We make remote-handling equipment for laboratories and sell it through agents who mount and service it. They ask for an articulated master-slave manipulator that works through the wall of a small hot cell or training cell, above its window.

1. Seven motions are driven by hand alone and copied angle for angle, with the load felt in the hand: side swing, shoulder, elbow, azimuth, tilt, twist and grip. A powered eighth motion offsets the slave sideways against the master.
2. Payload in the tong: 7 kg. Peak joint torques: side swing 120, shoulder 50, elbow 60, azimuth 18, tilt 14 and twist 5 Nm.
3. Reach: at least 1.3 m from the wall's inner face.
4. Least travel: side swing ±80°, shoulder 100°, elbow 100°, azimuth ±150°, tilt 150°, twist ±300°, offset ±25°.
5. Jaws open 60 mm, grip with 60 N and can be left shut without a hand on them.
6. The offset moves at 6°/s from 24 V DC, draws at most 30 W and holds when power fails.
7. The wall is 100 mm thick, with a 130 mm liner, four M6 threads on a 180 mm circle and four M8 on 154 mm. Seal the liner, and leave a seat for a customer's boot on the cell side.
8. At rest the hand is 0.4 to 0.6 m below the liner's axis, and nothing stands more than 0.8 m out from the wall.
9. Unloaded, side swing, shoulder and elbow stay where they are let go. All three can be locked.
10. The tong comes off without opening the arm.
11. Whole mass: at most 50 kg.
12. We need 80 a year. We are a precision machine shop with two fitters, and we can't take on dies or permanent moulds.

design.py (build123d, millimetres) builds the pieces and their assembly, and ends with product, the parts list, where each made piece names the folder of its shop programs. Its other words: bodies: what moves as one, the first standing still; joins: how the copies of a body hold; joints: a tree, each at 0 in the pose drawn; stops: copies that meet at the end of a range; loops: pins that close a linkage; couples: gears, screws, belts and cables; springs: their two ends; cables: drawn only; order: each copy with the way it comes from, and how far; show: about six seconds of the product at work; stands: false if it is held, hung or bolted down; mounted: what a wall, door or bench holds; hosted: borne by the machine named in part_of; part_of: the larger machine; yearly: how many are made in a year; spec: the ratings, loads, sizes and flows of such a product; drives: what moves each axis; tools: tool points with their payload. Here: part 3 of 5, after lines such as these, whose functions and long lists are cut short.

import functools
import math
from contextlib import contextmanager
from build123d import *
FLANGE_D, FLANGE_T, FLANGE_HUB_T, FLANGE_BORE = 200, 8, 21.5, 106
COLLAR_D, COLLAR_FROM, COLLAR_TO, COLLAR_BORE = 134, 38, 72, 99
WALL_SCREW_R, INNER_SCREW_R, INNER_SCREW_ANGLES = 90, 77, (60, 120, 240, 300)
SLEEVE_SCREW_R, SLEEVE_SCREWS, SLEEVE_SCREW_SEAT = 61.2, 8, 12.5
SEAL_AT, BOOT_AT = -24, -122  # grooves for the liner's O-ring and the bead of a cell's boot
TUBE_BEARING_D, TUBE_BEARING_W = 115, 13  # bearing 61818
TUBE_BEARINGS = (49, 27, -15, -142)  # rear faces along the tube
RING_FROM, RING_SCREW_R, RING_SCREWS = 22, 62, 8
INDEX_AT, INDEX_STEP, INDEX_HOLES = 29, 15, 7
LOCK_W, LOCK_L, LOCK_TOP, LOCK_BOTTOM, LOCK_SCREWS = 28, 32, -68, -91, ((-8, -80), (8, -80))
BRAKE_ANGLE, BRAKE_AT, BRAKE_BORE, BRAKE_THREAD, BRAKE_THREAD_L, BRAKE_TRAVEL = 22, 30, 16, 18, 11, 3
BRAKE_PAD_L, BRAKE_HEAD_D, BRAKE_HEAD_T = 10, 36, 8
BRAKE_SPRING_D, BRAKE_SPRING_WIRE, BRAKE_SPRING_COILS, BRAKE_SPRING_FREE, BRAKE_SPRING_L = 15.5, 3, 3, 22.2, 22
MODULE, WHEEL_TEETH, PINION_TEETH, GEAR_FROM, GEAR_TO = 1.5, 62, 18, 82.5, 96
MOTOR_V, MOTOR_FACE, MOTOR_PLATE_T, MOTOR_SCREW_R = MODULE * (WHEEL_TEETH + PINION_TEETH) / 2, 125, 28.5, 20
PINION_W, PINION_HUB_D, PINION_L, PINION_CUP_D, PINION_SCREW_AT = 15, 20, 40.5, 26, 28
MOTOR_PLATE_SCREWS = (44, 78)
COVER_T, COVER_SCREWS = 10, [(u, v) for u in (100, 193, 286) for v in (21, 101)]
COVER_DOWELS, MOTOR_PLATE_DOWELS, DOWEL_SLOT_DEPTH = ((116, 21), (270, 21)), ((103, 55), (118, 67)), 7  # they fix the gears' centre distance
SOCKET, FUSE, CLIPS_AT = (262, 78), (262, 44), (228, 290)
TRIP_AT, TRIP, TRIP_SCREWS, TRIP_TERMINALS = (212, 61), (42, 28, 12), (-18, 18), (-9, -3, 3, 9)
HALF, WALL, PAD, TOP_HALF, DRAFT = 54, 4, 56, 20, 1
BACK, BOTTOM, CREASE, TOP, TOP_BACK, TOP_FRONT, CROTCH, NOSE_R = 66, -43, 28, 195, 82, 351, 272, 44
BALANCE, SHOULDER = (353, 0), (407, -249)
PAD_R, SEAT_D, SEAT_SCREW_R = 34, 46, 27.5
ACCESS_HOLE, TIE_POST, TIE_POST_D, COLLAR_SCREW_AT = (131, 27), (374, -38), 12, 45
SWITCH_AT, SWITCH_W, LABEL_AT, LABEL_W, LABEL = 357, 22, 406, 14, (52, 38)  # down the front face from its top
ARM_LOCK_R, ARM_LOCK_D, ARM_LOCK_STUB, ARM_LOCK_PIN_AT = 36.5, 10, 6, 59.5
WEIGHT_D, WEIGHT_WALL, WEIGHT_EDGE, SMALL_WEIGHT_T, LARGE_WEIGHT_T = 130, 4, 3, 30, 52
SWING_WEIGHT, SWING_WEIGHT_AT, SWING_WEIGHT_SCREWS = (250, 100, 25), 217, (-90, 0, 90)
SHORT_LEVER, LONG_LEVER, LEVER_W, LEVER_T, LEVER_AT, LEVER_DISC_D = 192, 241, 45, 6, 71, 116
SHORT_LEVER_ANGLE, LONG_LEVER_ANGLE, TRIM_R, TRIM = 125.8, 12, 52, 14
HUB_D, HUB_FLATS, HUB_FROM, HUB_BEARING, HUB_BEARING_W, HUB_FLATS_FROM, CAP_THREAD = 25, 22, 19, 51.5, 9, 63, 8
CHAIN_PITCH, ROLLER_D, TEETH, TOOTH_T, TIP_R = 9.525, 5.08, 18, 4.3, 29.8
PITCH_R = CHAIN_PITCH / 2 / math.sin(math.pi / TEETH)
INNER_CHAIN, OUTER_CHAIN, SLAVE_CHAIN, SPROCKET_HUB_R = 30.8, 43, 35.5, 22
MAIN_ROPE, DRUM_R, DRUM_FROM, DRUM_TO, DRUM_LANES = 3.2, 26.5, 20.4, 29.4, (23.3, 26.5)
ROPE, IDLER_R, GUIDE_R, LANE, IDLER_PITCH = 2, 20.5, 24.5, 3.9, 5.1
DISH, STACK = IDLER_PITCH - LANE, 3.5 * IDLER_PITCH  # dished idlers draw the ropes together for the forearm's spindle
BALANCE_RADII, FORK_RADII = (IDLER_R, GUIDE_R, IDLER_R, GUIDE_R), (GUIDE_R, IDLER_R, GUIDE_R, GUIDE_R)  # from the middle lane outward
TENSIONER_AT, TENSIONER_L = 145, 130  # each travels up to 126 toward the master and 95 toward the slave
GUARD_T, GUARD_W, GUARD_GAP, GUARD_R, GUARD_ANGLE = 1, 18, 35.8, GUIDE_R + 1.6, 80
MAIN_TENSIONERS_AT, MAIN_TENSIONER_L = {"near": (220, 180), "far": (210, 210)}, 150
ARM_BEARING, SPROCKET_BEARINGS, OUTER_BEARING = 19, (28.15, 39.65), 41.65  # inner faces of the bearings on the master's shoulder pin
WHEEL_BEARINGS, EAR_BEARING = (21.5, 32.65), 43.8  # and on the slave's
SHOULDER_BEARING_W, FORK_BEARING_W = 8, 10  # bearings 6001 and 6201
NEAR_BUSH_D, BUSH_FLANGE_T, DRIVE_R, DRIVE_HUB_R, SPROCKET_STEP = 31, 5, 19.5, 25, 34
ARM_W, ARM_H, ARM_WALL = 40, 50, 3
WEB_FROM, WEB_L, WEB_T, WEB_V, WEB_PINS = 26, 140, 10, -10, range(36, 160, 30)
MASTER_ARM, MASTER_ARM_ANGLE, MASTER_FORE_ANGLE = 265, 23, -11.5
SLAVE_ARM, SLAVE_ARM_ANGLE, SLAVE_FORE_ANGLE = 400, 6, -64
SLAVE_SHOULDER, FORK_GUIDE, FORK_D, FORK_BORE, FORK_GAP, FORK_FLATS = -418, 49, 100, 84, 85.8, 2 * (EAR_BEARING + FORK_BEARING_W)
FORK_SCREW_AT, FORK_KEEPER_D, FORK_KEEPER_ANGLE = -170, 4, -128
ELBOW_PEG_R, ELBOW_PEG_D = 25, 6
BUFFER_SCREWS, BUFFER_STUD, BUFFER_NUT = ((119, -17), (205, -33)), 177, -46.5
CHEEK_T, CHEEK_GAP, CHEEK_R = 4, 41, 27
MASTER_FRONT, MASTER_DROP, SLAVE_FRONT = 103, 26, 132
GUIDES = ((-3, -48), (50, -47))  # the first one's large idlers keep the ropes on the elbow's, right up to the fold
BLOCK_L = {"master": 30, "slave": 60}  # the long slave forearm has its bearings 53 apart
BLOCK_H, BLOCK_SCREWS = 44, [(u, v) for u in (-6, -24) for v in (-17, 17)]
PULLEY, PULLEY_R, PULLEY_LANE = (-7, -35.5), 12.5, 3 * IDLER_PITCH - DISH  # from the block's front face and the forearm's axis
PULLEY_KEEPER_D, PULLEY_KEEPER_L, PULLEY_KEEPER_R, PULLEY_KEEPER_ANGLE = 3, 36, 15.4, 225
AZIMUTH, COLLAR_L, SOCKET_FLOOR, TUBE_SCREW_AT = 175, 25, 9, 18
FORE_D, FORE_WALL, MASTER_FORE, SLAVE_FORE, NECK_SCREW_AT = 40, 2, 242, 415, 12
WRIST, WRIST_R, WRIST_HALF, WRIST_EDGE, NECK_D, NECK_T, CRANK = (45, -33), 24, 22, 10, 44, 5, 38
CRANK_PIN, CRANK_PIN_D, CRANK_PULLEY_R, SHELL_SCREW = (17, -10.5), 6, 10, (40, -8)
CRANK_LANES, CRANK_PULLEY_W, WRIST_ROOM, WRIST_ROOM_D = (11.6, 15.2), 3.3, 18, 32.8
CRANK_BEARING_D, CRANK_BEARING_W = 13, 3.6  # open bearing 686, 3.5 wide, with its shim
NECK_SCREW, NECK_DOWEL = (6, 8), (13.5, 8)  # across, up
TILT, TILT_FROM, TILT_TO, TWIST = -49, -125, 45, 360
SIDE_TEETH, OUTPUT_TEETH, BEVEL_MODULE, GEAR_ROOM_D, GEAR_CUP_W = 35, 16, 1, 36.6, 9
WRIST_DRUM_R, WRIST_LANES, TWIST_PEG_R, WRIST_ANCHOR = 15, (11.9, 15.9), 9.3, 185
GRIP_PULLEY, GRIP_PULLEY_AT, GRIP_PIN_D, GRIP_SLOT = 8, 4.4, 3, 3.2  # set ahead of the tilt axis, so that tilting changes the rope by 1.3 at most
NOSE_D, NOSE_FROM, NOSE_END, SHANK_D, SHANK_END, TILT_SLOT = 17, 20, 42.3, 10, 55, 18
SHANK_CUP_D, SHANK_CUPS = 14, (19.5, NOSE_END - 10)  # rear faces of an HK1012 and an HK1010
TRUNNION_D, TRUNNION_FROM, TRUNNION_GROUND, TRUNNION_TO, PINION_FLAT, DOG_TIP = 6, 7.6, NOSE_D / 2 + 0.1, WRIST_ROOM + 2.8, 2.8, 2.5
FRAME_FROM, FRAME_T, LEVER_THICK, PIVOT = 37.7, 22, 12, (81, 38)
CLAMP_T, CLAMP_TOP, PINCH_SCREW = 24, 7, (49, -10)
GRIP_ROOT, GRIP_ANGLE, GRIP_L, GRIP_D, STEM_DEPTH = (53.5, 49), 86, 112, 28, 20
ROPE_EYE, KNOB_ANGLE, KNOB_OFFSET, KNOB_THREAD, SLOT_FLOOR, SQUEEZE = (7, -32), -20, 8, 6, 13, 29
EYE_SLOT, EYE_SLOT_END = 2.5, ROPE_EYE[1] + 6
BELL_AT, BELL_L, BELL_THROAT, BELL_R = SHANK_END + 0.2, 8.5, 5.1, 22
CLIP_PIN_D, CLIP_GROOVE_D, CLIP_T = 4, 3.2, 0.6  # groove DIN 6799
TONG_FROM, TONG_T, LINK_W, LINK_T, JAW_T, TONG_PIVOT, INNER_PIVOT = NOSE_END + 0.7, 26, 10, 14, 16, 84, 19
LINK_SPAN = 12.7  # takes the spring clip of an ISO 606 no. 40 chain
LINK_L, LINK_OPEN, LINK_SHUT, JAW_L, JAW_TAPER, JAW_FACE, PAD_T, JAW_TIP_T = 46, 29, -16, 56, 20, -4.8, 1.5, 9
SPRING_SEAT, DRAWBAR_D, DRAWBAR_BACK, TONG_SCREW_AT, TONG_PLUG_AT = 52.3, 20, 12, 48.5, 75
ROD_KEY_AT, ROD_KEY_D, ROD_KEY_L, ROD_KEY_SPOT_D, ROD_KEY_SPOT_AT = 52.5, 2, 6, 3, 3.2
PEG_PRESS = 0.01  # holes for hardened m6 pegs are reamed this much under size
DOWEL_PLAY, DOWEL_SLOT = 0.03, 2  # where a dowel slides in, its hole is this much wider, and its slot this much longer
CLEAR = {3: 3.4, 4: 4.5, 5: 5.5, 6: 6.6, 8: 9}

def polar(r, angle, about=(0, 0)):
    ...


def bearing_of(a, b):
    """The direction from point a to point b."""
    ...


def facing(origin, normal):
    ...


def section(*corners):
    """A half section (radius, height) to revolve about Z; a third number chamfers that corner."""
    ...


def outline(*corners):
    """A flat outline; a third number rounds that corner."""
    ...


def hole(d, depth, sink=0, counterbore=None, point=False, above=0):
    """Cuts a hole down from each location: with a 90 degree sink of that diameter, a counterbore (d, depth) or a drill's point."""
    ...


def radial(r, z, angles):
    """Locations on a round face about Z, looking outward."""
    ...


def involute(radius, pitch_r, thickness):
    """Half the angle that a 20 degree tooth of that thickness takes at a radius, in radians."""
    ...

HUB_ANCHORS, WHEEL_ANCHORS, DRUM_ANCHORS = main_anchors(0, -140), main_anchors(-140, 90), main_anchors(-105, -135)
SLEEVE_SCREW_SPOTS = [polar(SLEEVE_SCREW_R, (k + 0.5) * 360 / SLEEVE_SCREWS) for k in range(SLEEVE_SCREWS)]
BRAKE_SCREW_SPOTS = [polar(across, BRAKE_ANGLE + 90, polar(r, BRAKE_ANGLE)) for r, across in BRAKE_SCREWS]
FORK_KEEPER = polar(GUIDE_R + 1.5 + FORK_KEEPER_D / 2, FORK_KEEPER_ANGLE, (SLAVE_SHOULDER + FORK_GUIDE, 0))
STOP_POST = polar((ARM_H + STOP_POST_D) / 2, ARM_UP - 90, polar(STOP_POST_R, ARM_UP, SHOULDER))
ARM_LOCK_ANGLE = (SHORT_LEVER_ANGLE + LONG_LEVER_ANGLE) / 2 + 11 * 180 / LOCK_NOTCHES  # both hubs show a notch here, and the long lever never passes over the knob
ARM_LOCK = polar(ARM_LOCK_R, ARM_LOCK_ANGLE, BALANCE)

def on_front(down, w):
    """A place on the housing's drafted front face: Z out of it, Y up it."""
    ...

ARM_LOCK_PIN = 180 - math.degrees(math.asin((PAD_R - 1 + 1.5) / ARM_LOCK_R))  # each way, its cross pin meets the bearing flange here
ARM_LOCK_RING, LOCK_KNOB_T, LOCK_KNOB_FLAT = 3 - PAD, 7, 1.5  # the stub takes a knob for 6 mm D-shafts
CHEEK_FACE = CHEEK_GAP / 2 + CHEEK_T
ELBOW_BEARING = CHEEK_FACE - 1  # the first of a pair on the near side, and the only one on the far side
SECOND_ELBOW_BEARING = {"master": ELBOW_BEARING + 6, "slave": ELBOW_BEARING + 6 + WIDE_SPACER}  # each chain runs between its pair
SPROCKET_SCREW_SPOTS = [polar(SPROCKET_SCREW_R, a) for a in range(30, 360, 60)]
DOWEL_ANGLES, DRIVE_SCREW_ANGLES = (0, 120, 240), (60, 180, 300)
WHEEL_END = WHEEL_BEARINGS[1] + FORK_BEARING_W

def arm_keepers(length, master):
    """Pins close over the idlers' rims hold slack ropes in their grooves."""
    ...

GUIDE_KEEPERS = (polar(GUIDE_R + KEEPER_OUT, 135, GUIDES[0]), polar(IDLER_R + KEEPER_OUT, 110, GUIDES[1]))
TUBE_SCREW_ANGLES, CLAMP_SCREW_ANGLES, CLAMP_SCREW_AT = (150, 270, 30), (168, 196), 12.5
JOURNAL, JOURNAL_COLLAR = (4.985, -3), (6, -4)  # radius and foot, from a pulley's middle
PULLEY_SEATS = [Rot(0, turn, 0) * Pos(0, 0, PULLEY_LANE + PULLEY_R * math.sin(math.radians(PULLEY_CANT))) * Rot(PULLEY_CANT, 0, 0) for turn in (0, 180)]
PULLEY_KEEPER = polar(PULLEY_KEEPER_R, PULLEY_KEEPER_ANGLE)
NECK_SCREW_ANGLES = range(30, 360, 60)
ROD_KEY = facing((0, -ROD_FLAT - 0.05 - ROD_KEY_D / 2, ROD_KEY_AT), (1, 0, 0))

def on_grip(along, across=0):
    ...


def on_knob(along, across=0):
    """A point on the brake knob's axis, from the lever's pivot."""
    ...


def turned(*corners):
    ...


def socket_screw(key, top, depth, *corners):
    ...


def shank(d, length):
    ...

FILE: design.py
def cap_screw(d, length):
    head, key = {3: (5.5, 2.5), 4: (7, 3), 5: (8.5, 4), 6: (10, 5), 8: (13, 6)}[d]
    return socket_screw(key, d, 0.55 * d, *shank(d, length), (d / 2, 0), (head / 2, 0), (head / 2, d, 0.1 * d), (0, d))


def sunk_screw(d, length):
    return socket_screw({3: 2, 4: 2.5, 5: 3}[d], 0, 0.44 * d, *shank(d, length), (d / 2, -0.62 * d), (1.12 * d, 0), (0, 0))


def button_screw(d, length):
    head, key = {4: (7.6, 2.5), 5: (9.5, 3), 6: (10.5, 4)}[d]
    return socket_screw(key, 0.55 * d, 0.33 * d, *shank(d, length), (d / 2, 0), (head / 2, 0), (head / 2, 0.08 * d), (0.36 * head, 0.37 * d), (0.22 * head, 0.55 * d), (0, 0.55 * d))


def set_screw(d, length):
    return socket_screw(d / 2, 0, 0.39 * length, *shank(d, length), (d / 2, 0), (0, 0))

def dog_screw():
    """Set screw M5 x 8 with a dog point, ISO 4028."""
    return socket_screw(2.5, 0, 3, (0, -8), (1.75, -8, 0.2), (1.75, -5.5), (2.5, -5.5, 0.5), (2.5, 0), (0, 0))


def hexagon_bolt(d, length, key, head):
    with BuildPart() as part:
        revolve(section(*shank(d, length), (d / 2, 0), (0, 0)), Axis.Z)
        with BuildSketch():
            RegularPolygon(key / 2, 6, major_radius=False)
        extrude(amount=head)
    return part.part


def dome_nut(d, key):
    with BuildPart() as part:
        with BuildSketch():
            RegularPolygon(key / 2, 6, major_radius=False)
        extrude(amount=0.8 * d)
        r = 0.475 * key
        revolve(Plane.XZ * outline((0, 0), (r, 0), (r, 2 * d, r - 0.2), (0, 2 * d)), Axis.Z)
        with Locations(facing((0, 0, 0), (0, 0, -1))):
            hole(d, 1.2 * d)
    return part.part


def lock_nut():
    """M6, with a nylon insert."""
    with BuildPart() as part:
        with BuildSketch():
            RegularPolygon(5, 6, major_radius=False)
            Circle(3, mode=Mode.SUBTRACT)
        extrude(amount=5.2)
        revolve(section((3, 5.2), (4.7, 5.2), (4, 7), (3, 7)), Axis.Z)
    return part.part


def dowel(d, length):
    return turned((0, 0), (d / 2, 0, d / 10), (d / 2, length, d / 10), (0, length))


def hard_dowel(d, length):
    """ISO 8734, at the top of its m6 tolerance."""
    return dowel(d + 0.01, length)


def ring(bore, outside, width, inner_edge=0, outer_edge=0):
    inner, outer = ([edge] if edge else [] for edge in (inner_edge, outer_edge))
    return turned((bore / 2, 0, *inner), (outside / 2, 0, *outer), (outside / 2, width, *outer), (bore / 2, width, *inner))


def tensioner(rope, swage, d, length):
    """A barrel 60 long between two swaged studs."""
    half = [(d / 2, 30, 0.3), (swage / 2, 30), (swage / 2, length / 2, 0.6), (rope / 2, length / 2)]
    return turned(*((r, -z, *c) for r, z, *c in half[::-1]), *half)


def shimmed_bearing(bore, outside, width, shim):
    """The width includes a 0.1 shim of that diameter on the inner ring."""
    half = [(outside / 2, width / 2 - 0.05, 0.3), (shim / 2, width / 2 - 0.05), (shim / 2, width / 2), (bore / 2, width / 2, 0.3)]
    return turned(*((r, -z, *c) for r, z, *c in half[::-1]), *half)


def gear_needle_cup():
    return turned((3.2, 0), (5.015, 0, 0.4), (5.015, GEAR_CUP_W, 0.4), (3.2, GEAR_CUP_W), (3.2, GEAR_CUP_W - 1), (3.025, GEAR_CUP_W - 1), (3.025, 1), (3.2, 1))


def rope_eye():
    """A swaged terminal; its shank runs along X."""
    with BuildPart() as part:
        with BuildSketch():
            Circle(4.5)
            Rectangle(9, 3.4, align=(Align.MIN, Align.CENTER))
            Circle(CLIP_PIN_D / 2 + 0.03, mode=Mode.SUBTRACT)
        extrude(amount=EYE_SLOT / 2 - 0.1, both=True)
        with Locations(facing((8, 0, 0), (1, 0, 0))):
            add(turned((0, 0), (1.8, 0), (1.8, 14, 0.3), (ROPE / 2, 14), (ROPE / 2, 2), (0, 2)))
    return part.part


def e_clip():
    with BuildPart() as part:
        with BuildSketch():
            Circle(3.5)
            Circle(CLIP_GROOVE_D / 2, mode=Mode.SUBTRACT)
            Rectangle(5, 2.7, align=(Align.MIN, Align.CENTER), mode=Mode.SUBTRACT)
        extrude(amount=CLIP_T)
    return part.part


def jaw_clip():
    """Springs over two grooved pins, at the origin and along Y."""
    with BuildPart() as part:
        with BuildSketch():
            with Locations((0, LINK_SPAN / 2)):
                SlotCenterToCenter(LINK_SPAN, 8.6, rotation=90)
                SlotCenterToCenter(LINK_SPAN - 6, CLIP_PIN_D + 0.2, rotation=90, mode=Mode.SUBTRACT)
            with Locations((0, 0), (0, LINK_SPAN)):
                Circle(CLIP_GROOVE_D / 2, mode=Mode.SUBTRACT)
            Rectangle(0.8, 2 * LINK_SPAN, align=(Align.CENTER, Align.MIN), mode=Mode.SUBTRACT)
        extrude(amount=CLIP_T)
    return part.part


def o_ring(bore, cord):
    with BuildPart() as part:
        Torus((bore + cord) / 2, cord / 2)
    return part.part


def circlip():
    with BuildPart() as part:
        with BuildSketch():
            Circle(14.6)
            Circle(11.95, mode=Mode.SUBTRACT)
            Rectangle(3, 20, align=(Align.CENTER, Align.MIN), mode=Mode.SUBTRACT)
        extrude(amount=1.2)
    return part.part


def lead_ring(thick, bore, outside, height):
    """Lies on the floor of a weight's hollow."""
    floor = thick - WEIGHT_WALL
    return turned((bore / 2, floor - height), (outside / 2, floor - height), (outside / 2, floor, 2.5), (bore / 2, floor, 2.5))


def bevel_teeth(teeth, mate, phase):
    """The teeth of a straight bevel gear whose apex is the origin, and the heel and toe of its root cone."""
    r, z, toe = BEVEL_MODULE * teeth / 2, BEVEL_MODULE * mate / 2, 0.72
    cone = math.atan2(r, z)
    virtual = r / math.cos(cone)
    heel = lambda h, side=0: Vector(r + h * math.cos(cone), side, z - h * math.sin(cone))
    flank = [(virtual + h * BEVEL_MODULE, involute(virtual + h * BEVEL_MODULE, virtual, BEVEL_MODULE * (math.pi / 2 - 0.1))) for h in (-1.5, -0.55, 0, 0.5, 1)]
    points = [heel(q * math.cos(a) - virtual, side * q * math.sin(a)) for side in (1, -1) for q, a in flank[::side]]
    tooth = Solid.make_loft([Wire.make_polygon([p * k for p in points]) for k in (toe + 0.01, 0.99)], ruled=True)
    root = heel(-1.25 * BEVEL_MODULE)
    return [Rot(0, 0, (k + phase) * 360 / teeth) * tooth for k in range(teeth)], (root.X, root.Z), (toe * root.X, toe * root.Z)


def side_bevel():
    teeth, heel, toe = bevel_teeth(SIDE_TEETH, OUTPUT_TEETH, 0.5)
    with BuildPart() as part:
        revolve(section((5, 6.9), (toe[0] - 0.2, 6.9), toe, heel, (heel[0] - 0.4, 10), (7, 10), (7, WRIST_ROOM - 0.7), (5, WRIST_ROOM - 0.7)), Axis.Z)
        add(teeth)
        with Locations((-TWIST_PEG_R, 0, 10)):
            hole(2.5 + PEG_PRESS + DOWEL_PLAY, 4)
    return part.part


def output_bevel():
    teeth, heel, toe = bevel_teeth(OUTPUT_TEETH, SIDE_TEETH, 0)
    with BuildPart() as part:
        revolve(section((3.5, 12.2), (toe[0] - 0.6, 12.2), (toe[0] - 0.6, toe[1]), toe, heel, (heel[0] - 0.4, 18.2), (3.5, 18.2)), Axis.Z)
        add(teeth)
        with Locations((0, -PINION_FLAT - 0.01, 12.2)):  # the bore's flat
            Box(4.6, 0.9, 6, align=(Align.CENTER, Align.MAX, Align.MIN))
    return part.part


def chain_loop(centres, phases, top, bottom):
    """Two lengths of chain round sprockets at the origin and on +X, closed by two tie rods with turnbuckles between the given places."""
    step, runs = 360 / TEETH, []
    for x, way, phase, first, last in ((0, 1, phases[0], top[0], bottom[0]), (centres, -1, phases[1] + 180, bottom[1], top[1])):
        start = 90 + (phase - 90) % step
        rollers = [(x + way * a, way * b) for a, b in (polar(PITCH_R, start + k * step) for k in range(TEETH // 2))]
        for side, end in ((1, first), (-1, last)):
            rollers.reverse()
            while way * (end - rollers[-1][0]) > CHAIN_PITCH / 2:
                y = side * way * PITCH_R
                rollers.append((rollers[-1][0] + way * math.sqrt(CHAIN_PITCH**2 - (y - rollers[-1][1]) ** 2), y))
        runs.append(rollers)
    with BuildSketch() as plate:
        with Locations((0, 0), (CHAIN_PITCH, 0)):
            Circle(4.4)
        Rectangle(CHAIN_PITCH, 6.6, align=(Align.MIN, Align.CENTER))
    inner = [extrude(Pos(0, 0, z) * plate.sketch, 1.25) for z in (2.4, -3.65)]
    outer = [extrude(Pos(0, 0, z) * plate.sketch, 1.25) for z in (3.75, -5)]
    roller = turned((0, -5.85), (1.8, -5.85), (1.8, -3), (2.5, -3), (2.5, 3), (1.8, 3), (1.8, 5.85), (0, 5.85))
    with BuildPart() as part:
        add([Pos(*at) * roller for run in runs for at in run]
            + [Pos(*a) * Rot(0, 0, bearing_of(a, b)) * side for run in runs for k, (a, b) in enumerate(zip(run, run[1:])) for side in (outer if k % 2 else inner)])
        for a, b in ((runs[0][0], runs[1][-1]), (runs[0][-1], runs[1][0])):
            span = b[0] - a[0]
            with Locations((*a, 0), (*b, 0)):
                Box(8, 8, 4.6)
            with Locations(facing((*a, 0), (1, 0, 0))):
                add(turned((0, 0), (2.2, 0), (2.2, 5), (3, 5), (3, 0.35 * span), (2.5, 0.35 * span), (2.5, 0.5 * span), (3.8, 0.5 * span, 1), (3.8, 0.8 * span, 1), (2.6, 0.8 * span),
                           (2.6, span - 5), (2.2, span - 5), (2.2, span), (0, span)))
    return part.part


def gearmotor():
    """Gearhead, motor and brake, from the mounting face along +Z."""
    with BuildPart() as part:
        revolve(section((6.2, -3), (15.98, -3, 0.5), (15.98, 0), (26, 0, 0.5), (26, 66, 1), (21, 66), (21, 128), (19, 128), (19, 152, 2), (0, 152), (0, 6), (6.2, 6)), Axis.Z)
        with Locations([facing((*polar(MOTOR_SCREW_R, 45 + 90 * k), 0), (0, 0, -1)) for k in range(4)]):
            hole(5, 10)
    return part.part


def gearmotor_shaft():
    with BuildPart() as part:
        revolve(section((0, -35), (6, -35, 0.5), (6, 5.8), (0, 5.8)), Axis.Z)
        with Locations((5.5, 0, -23)):
            Box(4, 4, 20)
    return part.part


def toggle_switch():
    with BuildPart() as part:
        revolve(section((0, -WALL), (3, -WALL), (3, 6), (1.3, 6), (1.7, 16), (0, 17)), Axis.Z)
        with Locations((0, 0, -WALL - 5)):
            Box(12, 13, 10)
            with Locations((0, 0, -6.5)):
                with GridLocations(5, 4.5, 2, 3):
                    Box(2, 0.8, 3)
    return part.part


def panel_nut():
    with BuildPart() as part:
        with BuildSketch():
            RegularPolygon(5, 6, major_radius=False)
            Circle(3, mode=Mode.SUBTRACT)
        extrude(amount=2.5)
    return part.part


def cable_clip():
    """Its foot sticks to z = 0, and the wires run along Y."""
    with BuildPart() as part:
        Box(10, 10, 7, align=(Align.CENTER, Align.CENTER, Align.MIN))
        with Locations((0, 0, 4)):
            Box(7, 10, 3.6, mode=Mode.SUBTRACT)
    return part.part


def power_socket():
    return turned((0, -13), (3.25, -13), (3.25, -8), (4, -8), (4, 0), (5, 0), (5, 2), (2.8, 2), (2.8, -7), (0, -7))


def fuse_holder():
    return turned((0, -30), (5, -30), (5, -10), (6, -10), (6, 0), (7.5, 0), (7.5, 3), (5.5, 3), (5.5, 9, 1), (0, 9))


def current_trip():
    """A potted module with two ears; its four tabs point along X."""
    with BuildPart() as part:
        Box(*TRIP, align=(Align.CENTER, Align.CENTER, Align.MIN))
        with BuildSketch():
            SlotCenterToCenter(TRIP_SCREWS[1] - TRIP_SCREWS[0], 8, rotation=90)
            with Locations([(0, y) for y in TRIP_SCREWS]):
                Circle(CLEAR[3] / 2, mode=Mode.SUBTRACT)
        extrude(amount=1.5)
        with Locations([(TRIP[0] / 2, y, TRIP[2] - 3) for y in TRIP_TERMINALS]):
            Box(10, 2.8, 0.8)
    return part.part


def lock_knob():
    with BuildPart() as part:
        add(ring(ARM_LOCK_STUB - 0.09, 26, LOCK_KNOB_T, 0.3, 1))
        with Locations((-LOCK_KNOB_FLAT, 0)):
            Box(3, 7, LOCK_KNOB_T, align=(Align.MAX, Align.CENTER, Align.MIN))
        with PolarLocations(16, 8):
            Cylinder(4.5, 20, mode=Mode.SUBTRACT)
    return part.part


def brake_knob():
    """A lobed knob on an M6 stud; its tip is the origin. It goes in 12, and so holds the lever as far as that can be pulled."""
    with BuildPart() as part:
        revolve(section((0, 0), (KNOB_THREAD / 2, 0, 0.5), (KNOB_THREAD / 2, 44), (6.5, 44), (7, 52), (14, 52, 1), (14, 58, 1.5), (0, 58)), Axis.Z)
        with PolarLocations(17, 6):
            Cylinder(5, 130, mode=Mode.SUBTRACT)
    return part.part


def hand_grip():
    ribs = [p for z in range(32, GRIP_L - 6, 6) for p in ((GRIP_D / 2, z), (GRIP_D / 2 - 0.4, z + 0.6), (GRIP_D / 2, z + 1.2))]
    with BuildPart() as part:
        revolve(section((10.5, 16), (20, 16, 1), (20, 21, 1.5), (16, 22), (GRIP_D / 2, 27), *ribs, (GRIP_D / 2, GRIP_L), (10.5, GRIP_L)), Axis.Z)
        with BuildSketch():
            RegularPolygon(18.5, 6, major_radius=False)
        extrude(amount=GRIP_L, mode=Mode.INTERSECT)
    return part.part


# ---------------------------------------------------------------- frames of the links, in the side view

def link_frame(at, angle):
    return Pos(*at) * Rot(0, 0, angle)


def point(frame, *xyz):
    return (frame * Pos(*xyz)).position


def rope_lane(k):
    """The w of a small rope on the dished idlers, counted from the middle lane."""
    return math.copysign(PULLEY_LANE, k) if abs(k) == 3 else k * LANE


HERE, FLIP, ALONG = Location(), Rot(180, 0, 0), Rot(0, 90, 0)  # ALONG turns a piece's Z onto X
MASTER_ELBOW = polar(MASTER_ARM, MASTER_ARM_ANGLE + 180, SHOULDER)
SLAVE_ELBOW = polar(SLAVE_ARM, SLAVE_ARM_ANGLE + 180, (SLAVE_SHOULDER, 0))
UPPER = {"master": link_frame(MASTER_ELBOW, MASTER_ARM_ANGLE), "slave": link_frame(SLAVE_ELBOW, SLAVE_ARM_ANGLE)}
FORE = {"master": link_frame(MASTER_ELBOW, MASTER_FORE_ANGLE), "slave": link_frame(SLAVE_ELBOW, SLAVE_FORE_ANGLE)}
FRONT = {"master": FORE["master"] * Pos(MASTER_FRONT, -MASTER_DROP), "slave": FORE["slave"] * Pos(SLAVE_FRONT, -IDLER_R)}
BLOCK = {"master": FRONT["master"] * ALONG, "slave": FRONT["slave"] * ALONG * Rot(0, 0, 180)}
AXLE = {arm: block * Pos(0, PULLEY[1], PULLEY[0]) * ALONG for arm, block in BLOCK.items()}
HEAD = {"master": FRONT["master"] * Pos(MASTER_FORE, 0), "slave": FRONT["slave"] * Pos(SLAVE_FORE, 0)}
YOKE = {arm: head * link_frame(WRIST, TILT) for arm, head in HEAD.items()}
HANDLE, TONG = YOKE["master"], YOKE["slave"] * Rot(-90, 0, 0)
LEVER = HANDLE * Pos(*PIVOT)
ROPE_BEND = (BELL_AT + 2, (BELL_THROAT - ROPE) / 2)
ROPE_EYE_AT = LEVER * link_frame(ROPE_EYE, bearing_of(ROPE_EYE, (ROPE_BEND[0] - PIVOT[0], ROPE_BEND[1] - PIVOT[1])))
JAW_PIN = polar(LINK_L, LINK_OPEN, (TONG_PIVOT, INNER_PIVOT))
HUBS = {"near": link_frame(BALANCE, SHORT_LEVER_ANGLE), "far": link_frame(BALANCE, LONG_LEVER_ANGLE) * FLIP}
SLAVE_WHEEL_ANGLE = 50
SLAVE_WHEEL = link_frame((SLAVE_SHOULDER, 0), SLAVE_WHEEL_ANGLE)
SLAVE_DRUM = link_frame((SLAVE_SHOULDER, 0), SLAVE_ARM_ANGLE + 60) * FLIP
COVER = Pos(0, 0, -PAD - COVER_T)
TRIP_FRAME = COVER * Pos(*TRIP_AT, COVER_T)
MOTOR = ALONG * Pos(0, MOTOR_V, MOTOR_FACE)
PINION = ALONG * Pos(0, MOTOR_V, GEAR_TO - PINION_W) * Rot(0, 0, 180 / PINION_TEETH)
ARM_LOCK_AT = link_frame(ARM_LOCK, ARM_LOCK_ANGLE)
LOCK_PIN_AT = ALONG * facing((0, LOCK_TOP + 0.5, INDEX_AT), (0, -1, 0))
BRAKE = ALONG * Rot(0, 0, BRAKE_ANGLE)
BRAKE_PAD_AT = BRAKE * facing((COLLAR_D / 2, 0, BRAKE_AT), (1, 0, 0))
BRAKE_SCREW_AT = BRAKE_PAD_AT * Pos(0, 0, BRAKE_PAD_L + BRAKE_SPRING_L)
KNOB_AT = LEVER * facing((*on_knob(-SLOT_FLOOR), 0), (*polar(1, KNOB_ANGLE), 0))

AXIS_HEIGHT = -point(TONG, JAW_PIN[0] + JAW_L, 0, JAW_TIP_T / 2).Y  # the jaw tips are the lowest point
SIDE = Location(Plane((0, 0, AXIS_HEIGHT), x_dir=(0, -1, 0), z_dir=(-1, 0, 0)))


def place(frame, *xyz):
    return [round(c, 3) for c in point(SIDE * frame, *xyz)]


def way(frame, *xyz):
    return [round(c, 6) for c in (point(SIDE * frame, *xyz) - point(SIDE * frame, 0, 0, 0)).normalized()]


# ---------------------------------------------------------------- every copy, in the order in which it is fitted

# Screws that turn or shake (dome caps, pin screws, set screws, fork screws, turnbuckles) go in with medium thread lock
places, bodies, joins, order = {}, {"wall": []}, [], []
open_groups = [order]
UP, DOWN, AHEAD, BEHIND = (0, 0, 1), (0, 0, -1), (1, 0, 0), (-1, 0, 0)


def copy(piece, body, at):
    places.setdefault(piece, []).append(SIDE * at)
    bodies.setdefault(body, []).append(name := f"{piece}-{len(places[piece])}")
    return name


def way_in(at, source, travel, **how):
    """A straight move, unless another way is given or nothing is there yet."""
    straight = open_groups[-1] and not {"path", "in_place"} & set(how)
    return {"from": way(at, *source), "travel": travel, **how} if straight else how


def step(names, at, source, travel, **how):
    open_groups[-1].append({"put": names, **way_in(at, source, travel, **how)})


def put(piece, body, at, source=UP, travel=30, press=None, glue=None, **how):
    """Fits one copy, which comes from that side of its own frame."""
    name = copy(piece, body, at)
    step([name], at, source, travel, **how)
    joins.extend([name, other, kind] for other, kind in ((press, "press"), (glue, "glue")) if other)
    return name


def put_all(piece, body, frames, travel=30, source=UP, press=None):
    """Fits several copies that all come the same way."""
    names = [copy(piece, body, at) for at in frames]
    step(names, frames[0], source, travel)
    joins.extend([name, press, "press"] for name in names if press)
    return names


def bearing(kind, inner_body, outer_body, at, seat=None, shaft=None, source=UP, travel=15):
    inner, outer = copy(f"{kind} inner", inner_body, at), copy(f"{kind} outer", outer_body, at)
    step([inner, outer], at, source, travel)
    joins.extend([name, other, "press"] for name, other in ((outer, seat), (inner, shaft)) if other)
    return inner, outer


@contextmanager
def group(name, at=HERE, source=UP, travel=50, **how):
    """What is fitted inside is built aside, and then goes in as one."""
    open_groups.append(steps := [])
    yield
    open_groups.pop()
    open_groups[-1].extend([{"group": name, "steps": steps}, {"put": [f"@{name}"], **way_in(at, source, travel, **how)}])


def fit_idler(name, body, at, k, radii, dished=True, **how):
    """One idler with its bearing, in a lane that is counted from the middle."""
    lane = at * Pos(0, 0, k * IDLER_PITCH) * (FLIP if k < 0 else HERE)
    piece = ("", "dished ", "deep ", "dished ")[abs(k) * dished] + ("idler" if radii[abs(k)] == IDLER_R else "guide idler")
    with group(f"{name} idler {k + 4}", at, UP, 8, **how):
        seat = put(piece.capitalize(), body, lane)
        return seat, put("Idler bearing", body, lane, travel=8, press=seat)


def idler_stack(name, body, at, radii, source, travel, **how):
    """Stacked on a short dummy pin, which keeps idlers and spacers in line until the pivot's own pin pushes it out."""
    with group(f"{name} idlers", at, source, travel, **how):
        for k in range(1 - len(radii), len(radii)):
            fit_idler(name, body, at, k, radii)


def shoulder_idlers(name, body, at):
    """The arm's walls keep their full thickness here. The outer idlers go in first, with their hubs in the walls' bores, and the other five slide between them."""
    moves = lambda across: [[across * c for c in way(at, *UP)], [50 * c for c in way(at, *AHEAD)]]
    fit_idler(name, body, at, -3, 4 * [IDLER_R], path=moves(4))
    near = fit_idler(name, body, at, 3, 4 * [IDLER_R], path=moves(-4))
    idler_stack(name, body, at, 3 * [IDLER_R], AHEAD, 50, path=moves(0.55), aside={name: [1.1 * c for c in way(at, *UP)] for name in near})


def pin_through(piece, body, at, near, far):
    """A headed pin from the near side, with its washer and screw on the far side."""
    put(piece, body, at * Pos(0, 0, near), travel=near + far + 5)
    put("Pin washer", body, at * FLIP * Pos(0, 0, far), travel=5)
    put("Button screw M6x12", body, at * FLIP * Pos(0, 0, far + 2), travel=15)


def fit_wrist(arm):
    head, yoke, fore = HEAD[arm], YOKE[arm], f"{arm} forearm"
    far = put("Far wrist shell", fore, head)
    put("Trunnion bush", fore, yoke * FLIP * Pos(0, 0, WRIST_ROOM), DOWN, 15, press=far)
    with group(f"{arm} differential", yoke, UP, 45):
        cross = put("Yoke", f"{arm} yoke", yoke)
        for side in (1, -1):
            put("Grip pulley", f"{arm} yoke", yoke * Pos(GRIP_PULLEY_AT, side * GRIP_PULLEY), BEHIND, 20)
            put("Pulley pin", f"{arm} yoke", yoke * Pos(GRIP_PULLEY_AT, side * GRIP_PULLEY, -4), travel=25, press=cross)
        for cup, z in zip(("Shank needle cup", "Nose needle cup"), SHANK_CUPS):
            put(cup, f"{arm} yoke", yoke * ALONG * Pos(0, 0, z), travel=25, press=cross)
        shaft = yoke * ALONG * Rot(0, 0, 90 if arm == "master" else 0)
        pinion = put("Output bevel", f"{arm} shank", shaft, (0, 1, 0) if arm == "master" else BEHIND, 20)
        put("Output shaft", f"{arm} shank", shaft, travel=35, press=pinion)
        for name, at in side_gears(arm).items():
            with group(f"{arm} {name} gear", at, UP, 20):
                gear = put("Side bevel", f"{arm} {name} gear", at)
                put("Gear needle cup", f"{arm} {name} gear", at * Pos(0, 0, TRUNNION_FROM + 0.1), travel=12, press=gear)
                drum = put("Wrist drum" if arm == "master" else "Slave wrist drum", f"{arm} {name} gear", at, travel=10, press=gear)
                put("Gear peg", f"{arm} {name} gear", at * Pos(-TWIST_PEG_R, 0, 4.9), travel=15, press=drum)
            put("Thrust washer", f"{arm} yoke", at * Pos(0, 0, WRIST_ROOM - 0.65), travel=6)
    put("Crank pin", fore, head * Pos(*CRANK_PIN, -20), travel=25, press=far)
    for k, w in enumerate((-CRANK_LANES[1], -CRANK_LANES[0], 0, *CRANK_LANES)):
        lane = head * Pos(*CRANK_PIN, w)
        with group(f"{arm} crank pulley {k + 1}", lane, UP, 40):
            seat = put("Crank pulley", fore, lane)
            put("Crank bearing", fore, lane, travel=6, press=seat)
        if w in (-CRANK_LANES[0], 0):
            put("Crank spacer", fore, head * Pos(*CRANK_PIN, w + CRANK_BEARING_W / 2), travel=40)
    with group(f"{arm} near shell", head, UP, 30):
        near = put("Near wrist shell", fore, head)
        put("Trunnion bush", fore, yoke * Pos(0, 0, WRIST_ROOM), DOWN, 15, press=near)
    put("Cap screw M3x25", fore, head * Pos(*SHELL_SCREW, WRIST_HALF - 3.5), travel=32)
    neck = head * ALONG
    with group(f"{arm} neck", neck, DOWN, 10):
        plug = put("Wrist neck", fore, neck)
        put_all("Dowel 3x6", fore, [neck * Pos(side * NECK_DOWEL[0], NECK_DOWEL[1], NECK_T - 3) for side in (1, -1)], 8, press=plug)
    put_all("Cap screw M4x12", fore, [neck * Pos(side * NECK_SCREW[0], NECK_SCREW[1]) * FLIP for side in (1, -1)], 36)
    put("Nose washer", f"{arm} yoke", yoke * ALONG * Pos(0, 0, NOSE_END + 0.05), travel=16)


def side_gears(arm):
    return {"near": YOKE[arm], "far": YOKE[arm] * FLIP}


def fit_arm(arm):
    """An upper arm with its elbow, forearm and wrist."""
    master, upper, elbow, fore = arm == "master", f"{arm} upper arm", f"{arm} elbow", f"{arm} forearm"
    frame, cheeks, block = UPPER[arm], FORE[arm], BLOCK[arm]
    shoulder = frame * Pos(MASTER_ARM if master else SLAVE_ARM, 0)
    tube = put(f"{arm.title()} upper arm", upper, frame)
    put("Elbow peg", upper, frame * FLIP * Pos(ELBOW_PEG_R, 0, -ARM_W / 2), travel=45, press=tube)
    if not master:
        put("Arm web", upper, frame, path=[[c * 45 for c in way(frame, *BEHIND)], [c * 30 for c in way(frame, 0, -1, 0)]], glue=tube)
        put_all("Dowel 6x40", upper, [frame * Pos(x, WEB_V, -ARM_W / 2) for x in WEB_PINS], 45, press=tube)
    put_all("Rope keeper", upper, [frame * Pos(*at, -ARM_W / 2) for at in arm_keepers(MASTER_ARM if master else SLAVE_ARM, master)], 45, press=tube)
    far = shoulder * Rot(0, 0, 180) * FLIP if master else SLAVE_DRUM
    put_all("Dowel 5x10", upper, [far * Pos(*polar(DRIVE_R, a), ARM_W / 2 - ARM_WALL) for a in DOWEL_ANGLES], 8, press=tube)
    if not master:
        put("Slave drum", upper, far, travel=14, press=tube)
        shoulder_idlers("slave shoulder", upper, shoulder)
        put("Arm plug", upper, shoulder, travel=8, press=tube)
    else:
        with group("shoulder drive", far, UP, 14):
            wheel = put("Shoulder sprocket", upper, far, press=tube)
            bearing("Pivot bearing", "housing", upper, far * Pos(0, 0, ARM_BEARING), seat=wheel, source=DOWN)
            put("Spacer 17", "housing", far * Pos(0, 0, ARM_BEARING + 6), travel=35)
            bearing("Pivot bearing", "housing", upper, far * Pos(0, 0, OUTER_BEARING), seat=wheel)
        for at in (far * Pos(*polar(DRIVE_R, a), ARM_W / 2 - ARM_WALL) * FLIP for a in DRIVE_SCREW_ANGLES):
            put("Sunk screw M4x12", upper, at, path=[[15 * c for c in way(at, *UP)], [45 * c for c in way(frame, *AHEAD)]])
        put("Spacer 1", "housing", far * Pos(0, 0, STACK), DOWN, 45)
        shoulder_idlers("master shoulder", "housing", shoulder)
        seat = put("Shoulder bush", upper, shoulder * Pos(0, 0, ARM_W / 2), travel=8, press=tube)
        put_all("Sunk screw M4x8", upper, [shoulder * Pos(*polar(DRIVE_R, 180 + a), ARM_W / 2 + BUSH_FLANGE_T) for a in DRIVE_SCREW_ANGLES], 10)
        put("Spacer 1", "housing", shoulder * Pos(0, 0, STACK), travel=12)
        bearing("Shoulder bearing", "housing", upper, shoulder * Pos(0, 0, ARM_BEARING), seat=seat)
        put("Buffer stud", upper, frame * facing((BUFFER_STUD, ARM_WALL - ARM_H / 2 - 30, 0), (0, -1, 0)), travel=10)
        put("Buffer block", upper, frame, (0, -1, 0), 35)
        put("Dome nut M5", upper, frame * facing((BUFFER_STUD, BUFFER_NUT, 0), (0, -1, 0)), travel=10)
        put("Buffer plate", upper, frame * Pos(0, 0, ARM_W / 2), travel=10)
        put("Buffer plate", upper, frame * Pos(0, 0, -ARM_W / 2 - 2), DOWN, 10)
        for side in (UP, DOWN):
            for screw, at in zip(("Button screw M4x6", "Button screw M4x12"), BUFFER_SCREWS):
                put(screw, upper, frame * facing((*at, side[2] * (ARM_W / 2 + 2)), side), travel=15)
    idler_stack(f"{arm} elbow", upper, frame, 4 * [IDLER_R], BEHIND, 50)
    for turn in (HERE, FLIP):
        put("Spacer 4", upper, frame * turn * Pos(0, 0, ARM_W / 2), travel=10)
    with group(f"{arm} near cheek", cheeks, UP, 20):
        plate = put(f"{arm.title()} near cheek", elbow, cheeks * Pos(0, 0, CHEEK_GAP / 2))
        bearing("Pivot bearing", upper, elbow, cheeks * Pos(0, 0, ELBOW_BEARING), seat=plate)
        sprocket = put("Elbow sprocket" if master else "Slave sprocket", elbow, cheeks, travel=8)
        put_all("Sunk screw M4x10", elbow, [cheeks * Pos(*at, CHEEK_GAP / 2) * FLIP for at in SPROCKET_SCREW_SPOTS], 15)  # class 10.9, tightened to 3.3 N m with thread lock
        if not master:
            put("Spacer 8", upper, cheeks * Pos(0, 0, ELBOW_BEARING + 6), travel=20)
        bearing("Pivot bearing", upper, elbow, cheeks * Pos(0, 0, SECOND_ELBOW_BEARING[arm]), seat=sprocket)
    with group(f"{arm} far cheek", cheeks, DOWN, 20):
        plate = put(f"{arm.title()} far cheek", elbow, cheeks * Pos(0, 0, -CHEEK_FACE))
        seat = put("Bearing bush", elbow, cheeks * FLIP * Pos(0, 0, CHEEK_FACE), travel=8, press=plate)
        bearing("Pivot bearing", upper, elbow, cheeks * FLIP * Pos(0, 0, ELBOW_BEARING), seat=seat)
    pin_through("Elbow pin" if master else "Slave elbow pin", upper, frame, SECOND_ELBOW_BEARING[arm] + 6, ELBOW_BEARING + 6)
    for at, count, gap, r, keeper in zip(GUIDES, (7, 5), ("Spacer 2", "Spacer 8"), (GUIDE_R, IDLER_R), GUIDE_KEEPERS) if master else ():
        guide = cheeks * Pos(*at)
        idler_stack(f"guide {count}", elbow, guide, (count // 2 + 1) * [r], (0, -1, 0), 55)
        put_all(gap, elbow, [guide * turn * Pos(0, 0, count * IDLER_PITCH / 2) for turn in (HERE, FLIP)], 40, (0, -1, 0))
        pin_through("Guide pin", elbow, guide, CHEEK_FACE, CHEEK_FACE)
        put("Rope keeper", elbow, cheeks * Pos(*keeper, -CHEEK_FACE), DOWN, 45, press=plate)
    with group(f"{arm} azimuth bearing", block, UP, 40):
        cube = put("Elbow block" if master else "Slave elbow block", elbow, block)
        front, _ = bearing("Azimuth bearing", fore, elbow, block * Pos(0, 0, -7), seat=cube)
        # A tube through the block's open rear backs the front inner ring while the drum goes in; the rear bearing is then pressed home by both its rings.
        drum = put("Azimuth drum" if master else "Slave azimuth drum", fore, block, travel=BLOCK_L[arm] + 10, press=front)
        bearing("Azimuth bearing", fore, elbow, block * Pos(0, 0, -BLOCK_L[arm]), seat=cube, shaft=drum, source=DOWN)
        put("Circlip", fore, block * Pos(0, 0, -BLOCK_L[arm] - 1.25), in_place="opened")
    axle = AXLE[arm]
    with group(f"{arm} azimuth pulleys", block, (0, -1, 0) if master else (0, -1, 0.01), 30):
        journals = put("Pulley axle", elbow, axle)
        for k, at in enumerate(axle * seat for seat in PULLEY_SEATS):
            with group(f"{arm} azimuth pulley {k + 1}", at, UP, 10):
                seat = put("Azimuth pulley", elbow, at)
                put("Pulley bearing", elbow, at * Pos(0, 0, JOURNAL[1]), travel=8, press=seat, glue=journals)
        put("Pulley keeper", elbow, axle * Pos(*PULLEY_KEEPER, -PULLEY_KEEPER_L / 2), travel=40, press=journals)
    for side in (1, -1):
        put_all("Sunk screw M4x10", elbow, [block * facing((side * CHEEK_FACE, v, u), (side, 0, 0)) for u, v in (*BLOCK_SCREWS, PULLEY)], 12)
    put(f"{arm.title()} forearm", fore, block, travel=20)
    for at in radial(24, TUBE_SCREW_AT, TUBE_SCREW_ANGLES):
        put("Set screw M4x6", fore, block * at, travel=8)
    for at in radial(24, CLAMP_SCREW_AT, CLAMP_SCREW_ANGLES):
        put("Set screw M3x4", fore, block * at, travel=8)
    with group(f"{arm} wrist", block, UP, 30):
        fit_wrist(arm)
    for at in radial(FORE_D / 2, -NECK_SCREW_AT, NECK_SCREW_ANGLES):
        put("Sunk screw M3x6", fore, HEAD[arm] * ALONG * at, travel=8)

with group("wall unit"):
    shell = put("Wall sleeve", "wall", ALONG)
    bearing("Tube bearing", "tube", "wall", ALONG * Pos(0, 0, TUBE_BEARINGS[3]), seat=shell, source=DOWN)
    put("Sleeve spacer", "tube", ALONG * Pos(0, 0, TUBE_BEARINGS[3] + TUBE_BEARING_W), travel=135)
    bearing("Tube bearing", "tube", "wall", ALONG * Pos(0, 0, TUBE_BEARINGS[2]), seat=shell, travel=20)
    with group("flange", ALONG, UP, 10):
        put("Wall flange", "wall", ALONG)
        put("Lock block", "wall", ALONG)
        put("Brake block", "wall", BRAKE)
        put_all("Sunk screw M5x16", "wall", [ALONG * Pos(*at) * FLIP for at in (*LOCK_SCREWS, *BRAKE_SCREW_SPOTS)], 20)
    put_all("Cap screw M4x20", "wall", [ALONG * Pos(*at, SLEEVE_SCREW_SEAT) for at in SLEEVE_SCREW_SPOTS])
    put("Wall seal", "wall", ALONG * Pos(0, 0, SEAL_AT), in_place="opened")
    put_all("Washer M8", "wall", [ALONG * Pos(*polar(INNER_SCREW_R, a), FLANGE_T) for a in INNER_SCREW_ANGLES])
    put_all("Wall screw", "wall", [ALONG * Pos(*polar(INNER_SCREW_R, a), FLANGE_T + 1.6) for a in INNER_SCREW_ANGLES], 45)
    put_all("Wall bolt", "wall", [ALONG * Pos(*polar(WALL_SCREW_R, 45 + 90 * k), FLANGE_T) for k in range(4)], 40)
    put("Flange spacer", "tube", ALONG * Pos(0, 0, TUBE_BEARINGS[2] + TUBE_BEARING_W))

with group("housing", ALONG, UP, 240):
    casting = put("Housing", "housing", HERE)
    put("Name plate", "housing", on_front(LABEL_AT, LABEL_W), glue=casting)
    roof = Pos(SWING_WEIGHT_AT, TOP - WALL - 0.25)
    put("Swing weight", "housing", roof, path=[[270 * c for c in way(HERE, 0, -1, 0)], [130 * c for c in way(HERE, *BEHIND)]])
    put_all("Sunk screw M5x16", "housing", [facing((SWING_WEIGHT_AT + u, TOP, 0), (0, 1, 0)) for u in SWING_WEIGHT_SCREWS], 20)
    for at in (on_front(down, w) * Pos(0, 0, -WALL) * Rot(0, 180, 0) for down in CLIPS_AT for w in (7.5, -7.5)):
        put("Cable clip", "housing", at, glue=casting, path=[[10 * c for c in way(at, *UP)], [190 * c for c in way(HERE, -1, -1, 0)]])
    for switch, w in (("Power switch", SWITCH_W), ("Offset switch", -SWITCH_W)):  # the stop lies beside the large weight's path
        at = on_front(SWITCH_AT, w)
        put(switch, "housing", at, path=[[23 * c for c in way(at, *DOWN)], [110 * c for c in way(HERE, *BEHIND)]])
        put("Panel nut", "housing", at, travel=20)
    INWARD = way(HERE, -1, -1, 0)
    for name, hub in HUBS.items():
        body = f"{name} hub"
        with group(body, path=[[34 * c for c in way(hub, *DOWN)] if name == "far" else [48 * c for c in way(hub, *DOWN)], [190 * c for c in INWARD]]):
            wheel = put("Balance hub", body, hub)
            put("Hub needle cup", body, hub * Pos(0, 0, HUB_FROM), DOWN, 15, press=wheel)
            put("Hub needle cup", body, hub * Pos(0, 0, 56), travel=25, press=wheel)
    with group("balance idlers", HERE, (-1, -1, 0), 190):
        with group("balance stack"):
            for k in range(-3, 4):
                fit_idler("balance", "far hub", Pos(*BALANCE), k, BALANCE_RADII, dished=False)
        put("Rope guard", "housing", link_frame(BALANCE, GUARD_ANGLE), AHEAD, 80)
        put("Tie post", "housing", Pos(*TIE_POST), travel=75)
    with group("arm lock", ARM_LOCK_AT, DOWN, 115):
        rod = put("Arm lock", "arm lock", ARM_LOCK_AT)
        put("Lock ring", "arm lock", ARM_LOCK_AT * Pos(0, 0, ARM_LOCK_RING), in_place="opened")
    for name in HUBS:  # the flanges lap over the rod's ends, and keep it in
        body, wall = f"{name} hub", Pos(*BALANCE) * (HERE if name == "near" else FLIP)
        with group(f"{name} bearing flange", wall, UP, 30):
            flange = put("Bearing flange", "housing", wall)
            bearing("Hub bearing", body, "housing", wall * Pos(0, 0, HUB_BEARING), seat=flange, source=DOWN)
        put_all("Sunk screw M3x12", "housing", [wall * Pos(*polar(SEAT_SCREW_R, 30 + 60 * k), PAD + 6) for k in range(6)], 15)
    put("Spring pin", "arm lock", ARM_LOCK_AT * radial(-ARM_LOCK_STUB / 2, -ARM_LOCK_PIN_AT, [-ARM_LOCK_PIN])[0], DOWN, 20, press=rod)
    put("Lock knob", "arm lock", ARM_LOCK_AT * Pos(0, 0, 1 - LEVER_AT), DOWN, 10, press=rod)
    put("Balance pin", "far hub", Pos(*BALANCE), travel=150)
    for side in (UP, DOWN):
        put("Cap screw M6x20", "housing", facing((*TIE_POST, side[2] * HALF), side), travel=25)
    put("Stop post", "housing", Pos(*STOP_POST), BEHIND, 90)
    put("Cap screw M8x100", "housing", Pos(*STOP_POST, -HALF) * FLIP, travel=105)
    with group("actuator", path=[[14 * c for c in way(HERE, *AHEAD)], [100 * c for c in way(HERE, *DOWN)]]):
        bracket = put("Motor plate", "housing", MOTOR * Pos(0, 0, -MOTOR_PLATE_T))
        for z, side in ((-MOTOR_PLATE_T, DOWN), (-13.5, UP)):
            put("Pinion needle cup", "housing", MOTOR * Pos(0, 0, z), side, 15, press=bracket)
        step([copy("Gearmotor", "housing", MOTOR), copy("Gearmotor shaft", "pinion", MOTOR * Rot(0, 0, 180 / PINION_TEETH))], MOTOR, UP, 40)
        put_all("Cap screw M5x30", "housing", [MOTOR * Pos(*polar(MOTOR_SCREW_R, 45 + 90 * k), 5.5 - MOTOR_PLATE_T) * FLIP for k in range(4)], 40)
        put("Pinion", "pinion", PINION, DOWN, 35)
        put("Set screw M4x4", "pinion", PINION * radial(PINION_HUB_D / 2, PINION_SCREW_AT, [90 - 180 / PINION_TEETH])[0], travel=25)
        with group("motor cover", COVER, DOWN, 20):
            cover = put("Motor cover", "housing", COVER)
            put("Current trip", "housing", TRIP_FRAME)
            put_all("Cap screw M3x6", "housing", [TRIP_FRAME * Pos(0, v, 1.5) for v in TRIP_SCREWS], 20)
        put_all("Dowel 6x16", "housing", [COVER * Pos(*at) for at in MOTOR_PLATE_DOWELS], 20, DOWN, press=cover)
        put_all("Cap screw M6x20", "housing", [COVER * Pos(MOTOR_FACE - MOTOR_PLATE_T / 2, v) * FLIP for v in MOTOR_PLATE_SCREWS], 25)
        put("Power socket", "housing", COVER * Pos(*SOCKET) * FLIP, travel=15)
        put("Fuse holder", "housing", COVER * Pos(*FUSE) * FLIP, travel=35)
    put_all("Dowel 6x16", "housing", [COVER * Pos(*at) for at in COVER_DOWELS], 20, DOWN, press=cover)
    put_all("Button screw M5x16", "housing", [COVER * Pos(*at) * FLIP for at in COVER_SCREWS], 20)
    with group("connection tube", ALONG, DOWN, 75):
        tube = put("Connection tube", "tube", ALONG)
        bearing("Tube bearing", "tube", "housing", ALONG * Pos(0, 0, TUBE_BEARINGS[0]), shaft=tube, source=DOWN, travel=255)
        put("Collar spacer", "tube", ALONG * Pos(0, 0, TUBE_BEARINGS[1] + TUBE_BEARING_W), DOWN, 245)
        put("Outer spacer", "housing", ALONG * Pos(0, 0, TUBE_BEARINGS[1] + TUBE_BEARING_W), DOWN, 245)
        bearing("Tube bearing", "tube", "housing", ALONG * Pos(0, 0, TUBE_BEARINGS[1]), shaft=tube, source=DOWN, travel=235)
    with group("index ring", ALONG, DOWN, 235):
        put("Swing peg", "housing", ALONG * Pos(0, RING_SCREW_R, RING_FROM - 4), DOWN, 16, press=put("Index ring", "housing", ALONG))
    put_all("Cap screw M4x20", "housing", [ALONG * Pos(*polar(RING_SCREW_R, (k + 0.5) * 360 / RING_SCREWS), RING_FROM + 4.3) * FLIP for k in range(RING_SCREWS)])
    put("Set screw M5x10", "housing", Pos(COLLAR_SCREW_AT, 0, TUBE_BEARING_D / 2 - 0.05 + 10), travel=12)

put("Lock pin", "lock pin", LOCK_PIN_AT)
put("Brake pad", "wall", BRAKE_PAD_AT, travel=45)
put("Brake spring", "wall", BRAKE_PAD_AT * Pos(0, 0, BRAKE_PAD_L), travel=35)
put("Brake screw", "swing brake", BRAKE_SCREW_AT, travel=12)
fork = put("Slave fork", "tube", ALONG, DOWN, 55)
for at in radial(FORK_D / 2 - 1, FORK_SCREW_AT, range(0, 360, 60)):
    put("Sunk screw M4x8", "tube", ALONG * at, travel=10)

fork_guide = Pos(SLAVE_SHOULDER + FORK_GUIDE, 0)
idler_stack("fork", "tube", fork_guide, FORK_RADII, (0, 1, 0), 90)
put_all("Spacer 25", "tube", [fork_guide * turn * Pos(0, 0, STACK) for turn in (HERE, FLIP)], 60, (0, 1, 0))
pin_through("Fork pin", "tube", fork_guide, FORK_FLATS / 2, FORK_FLATS / 2)
put("Fork keeper", "tube", Pos(*FORK_KEEPER, -FORK_D / 2), travel=105, press=fork)

with group("slave arm", UPPER["slave"], BEHIND, 110):
    fit_arm("slave")
    with group("slave shoulder wheel", SLAVE_WHEEL, UP, 15):
        seat = put("Slave wheel", "slave wheel", SLAVE_WHEEL)
        bearing("Fork bearing", "slave upper arm", "slave wheel", SLAVE_WHEEL * Pos(0, 0, WHEEL_BEARINGS[0]), seat=seat, source=DOWN)
        put("Spacer 1", "slave upper arm", SLAVE_WHEEL * Pos(0, 0, WHEEL_BEARINGS[0] + FORK_BEARING_W), travel=20)
        bearing("Fork bearing", "slave upper arm", "slave wheel", SLAVE_WHEEL * Pos(0, 0, WHEEL_BEARINGS[1]), seat=seat)
for ear in (SLAVE_WHEEL, SLAVE_WHEEL * FLIP):
    put("Spacer 1", "slave upper arm", ear * Pos(0, 0, WHEEL_END), travel=15)
    bearing("Fork bearing", "slave upper arm", "tube", ear * Pos(0, 0, EAR_BEARING), seat=fork)
pin_through("Fork pin", "slave upper arm", SLAVE_WHEEL, FORK_FLATS / 2, FORK_FLATS / 2)

master_wheel = link_frame(SHOULDER, MASTER_ARM_ANGLE)
with group("master arm", UPPER["master"], BEHIND, 110):
    fit_arm("master")
    put("Spacer 1", "housing", master_wheel * Pos(0, 0, ARM_BEARING + SHOULDER_BEARING_W), travel=12)
    with group("master shoulder wheel", master_wheel, UP, 15):
        seat = put("Double sprocket", "master wheel", master_wheel)
        bearing("Shoulder bearing", "housing", "master wheel", master_wheel * Pos(0, 0, SPROCKET_BEARINGS[0]), seat=seat, source=DOWN)
        put("Spacer 4", "housing", master_wheel * Pos(0, 0, SPROCKET_BEARINGS[0] + SHOULDER_BEARING_W), travel=20)
        bearing("Shoulder bearing", "housing", "master wheel", master_wheel * Pos(0, 0, SPROCKET_BEARINGS[1]), seat=seat)
put("Shoulder pin", "housing", Pos(*SHOULDER), travel=120)
for side in (UP, DOWN):
    put("Pin washer", "housing", facing((*SHOULDER, side[2] * HALF), side), travel=12)
    put("Dome nut M6", "housing", facing((*SHOULDER, side[2] * (HALF + 2)), side), travel=12)

DROP, DROP_ANGLE = math.dist(SHOULDER, BALANCE), bearing_of(SHOULDER, BALANCE)
put("Master arm chain", "master upper arm", UPPER["master"] * Pos(0, 0, INNER_CHAIN), in_place="wound")
put("Slave arm chain", "slave upper arm", UPPER["slave"] * Pos(0, 0, SLAVE_CHAIN), in_place="wound")
put("Elbow drop chain", "housing", link_frame(SHOULDER, DROP_ANGLE) * Pos(0, 0, OUTER_CHAIN), in_place="wound")
put("Shoulder drop chain", "housing", link_frame(SHOULDER, DROP_ANGLE) * Pos(0, 0, -OUTER_CHAIN), in_place="wound")

for k in (-1, 1, -3, 3, -2, 0, 2):
    over, under = BALANCE_RADII[abs(k)], FORK_RADII[abs(k)]
    slope = math.degrees(math.asin((over + under) / (BALANCE[0] - fork_guide.position.X)))
    start, end = Vector(*polar(over, slope + 90, BALANCE), k * IDLER_PITCH), point(fork_guide, *polar(under, slope - 90), rope_lane(k))
    at = facing(start + (end - start) * (TENSIONER_AT - start.X) / (end.X - start.X), start - end)
    put("Rope tensioner", "housing", at, path=[[50 * c for c in way(at, *UP)], [75 * c for c in way(HERE, 0, -1, 0)]])
for name, side in (("near", 1), ("far", -1)):
    for k, u in enumerate(MAIN_TENSIONERS_AT[name]):
        v, slant = (DRUM_R + MAIN_ROPE / 2) * side * HUB_ANCHORS[k].sense, side * (DRUM_LANES[k] - DRUM_LANES[1 - k]) / (BALANCE[0] - SLAVE_SHOULDER)
        at = facing((u, v, side * DRUM_LANES[k] + slant * (u - BALANCE[0])), (1, 0, slant))
        put("Main tensioner", "housing", at, path=[[14 * c for c in way(HERE, 0, 0, side)], [90 * c for c in way(HERE, 0, -1, 0)]])

with group("handle", HANDLE, AHEAD, 20):
    holder = put("Handle frame", "master shank", HANDLE)
    put("Rope guide", "master shank", HANDLE * ALONG * Pos(0, 0, BELL_AT), DOWN, 28, press=holder)
    stem = HANDLE * link_frame(GRIP_ROOT, GRIP_ANGLE) * ALONG
    grip = put("Grip stem", "master shank", stem, travel=25)
    put("Dowel 3x22", "master shank", HANDLE * Pos(*on_grip(-16), -FRAME_T / 2), travel=25, press=holder)
    put("Cap screw M3x6", "master shank", HANDLE * facing((*on_grip(-8, 14), 0), (*polar(1, GRIP_ANGLE + 90), 0)), travel=10)
    put("Hand grip", "master shank", stem, travel=100, glue=grip)
    put("Grip cap", "master shank", stem * Pos(0, 0, GRIP_L), travel=12)
    put("Grip lever", "grip lever", LEVER, AHEAD)
    put("Lever pin", "master shank", LEVER * Pos(0, 0, -FRAME_T / 2), travel=25, press=holder)
    eye = LEVER * Pos(*ROPE_EYE)
    put("Rope eye", "grip lever", ROPE_EYE_AT, (0, 1, 0), 15)
    put("Eye pin", "grip lever", eye * FLIP * Pos(0, 0, -LEVER_THICK / 2), DOWN, 16)
    put("Eye clip", "grip lever", eye * FLIP * Pos(0, 0, LEVER_THICK / 2 + 0.1), in_place="opened")
    put("Brake knob", "brake knob", KNOB_AT, travel=35)
put("Cap screw M4x20", "master shank", HANDLE * Pos(*PINCH_SCREW, CLAMP_T / 2 - 4), travel=25)
put("Dog screw", "master shank", HANDLE * FLIP * Pos(TONG_SCREW_AT, 0, DOG_TIP + 8), travel=12)
joins.append([holder, "Output shaft-2", "clamp"])

SIDES = {"left": TONG, "right": TONG * FLIP}
put("Pull rod", "drawbar", YOKE["slave"] * ALONG, travel=22)  # the jaw spring keeps the drawbar on its head
put("Rod key", "slave shank", YOKE["slave"] * ALONG * ROD_KEY * Pos(0, 0, -ROD_KEY_L / 2), travel=10, press="Output shaft-1")
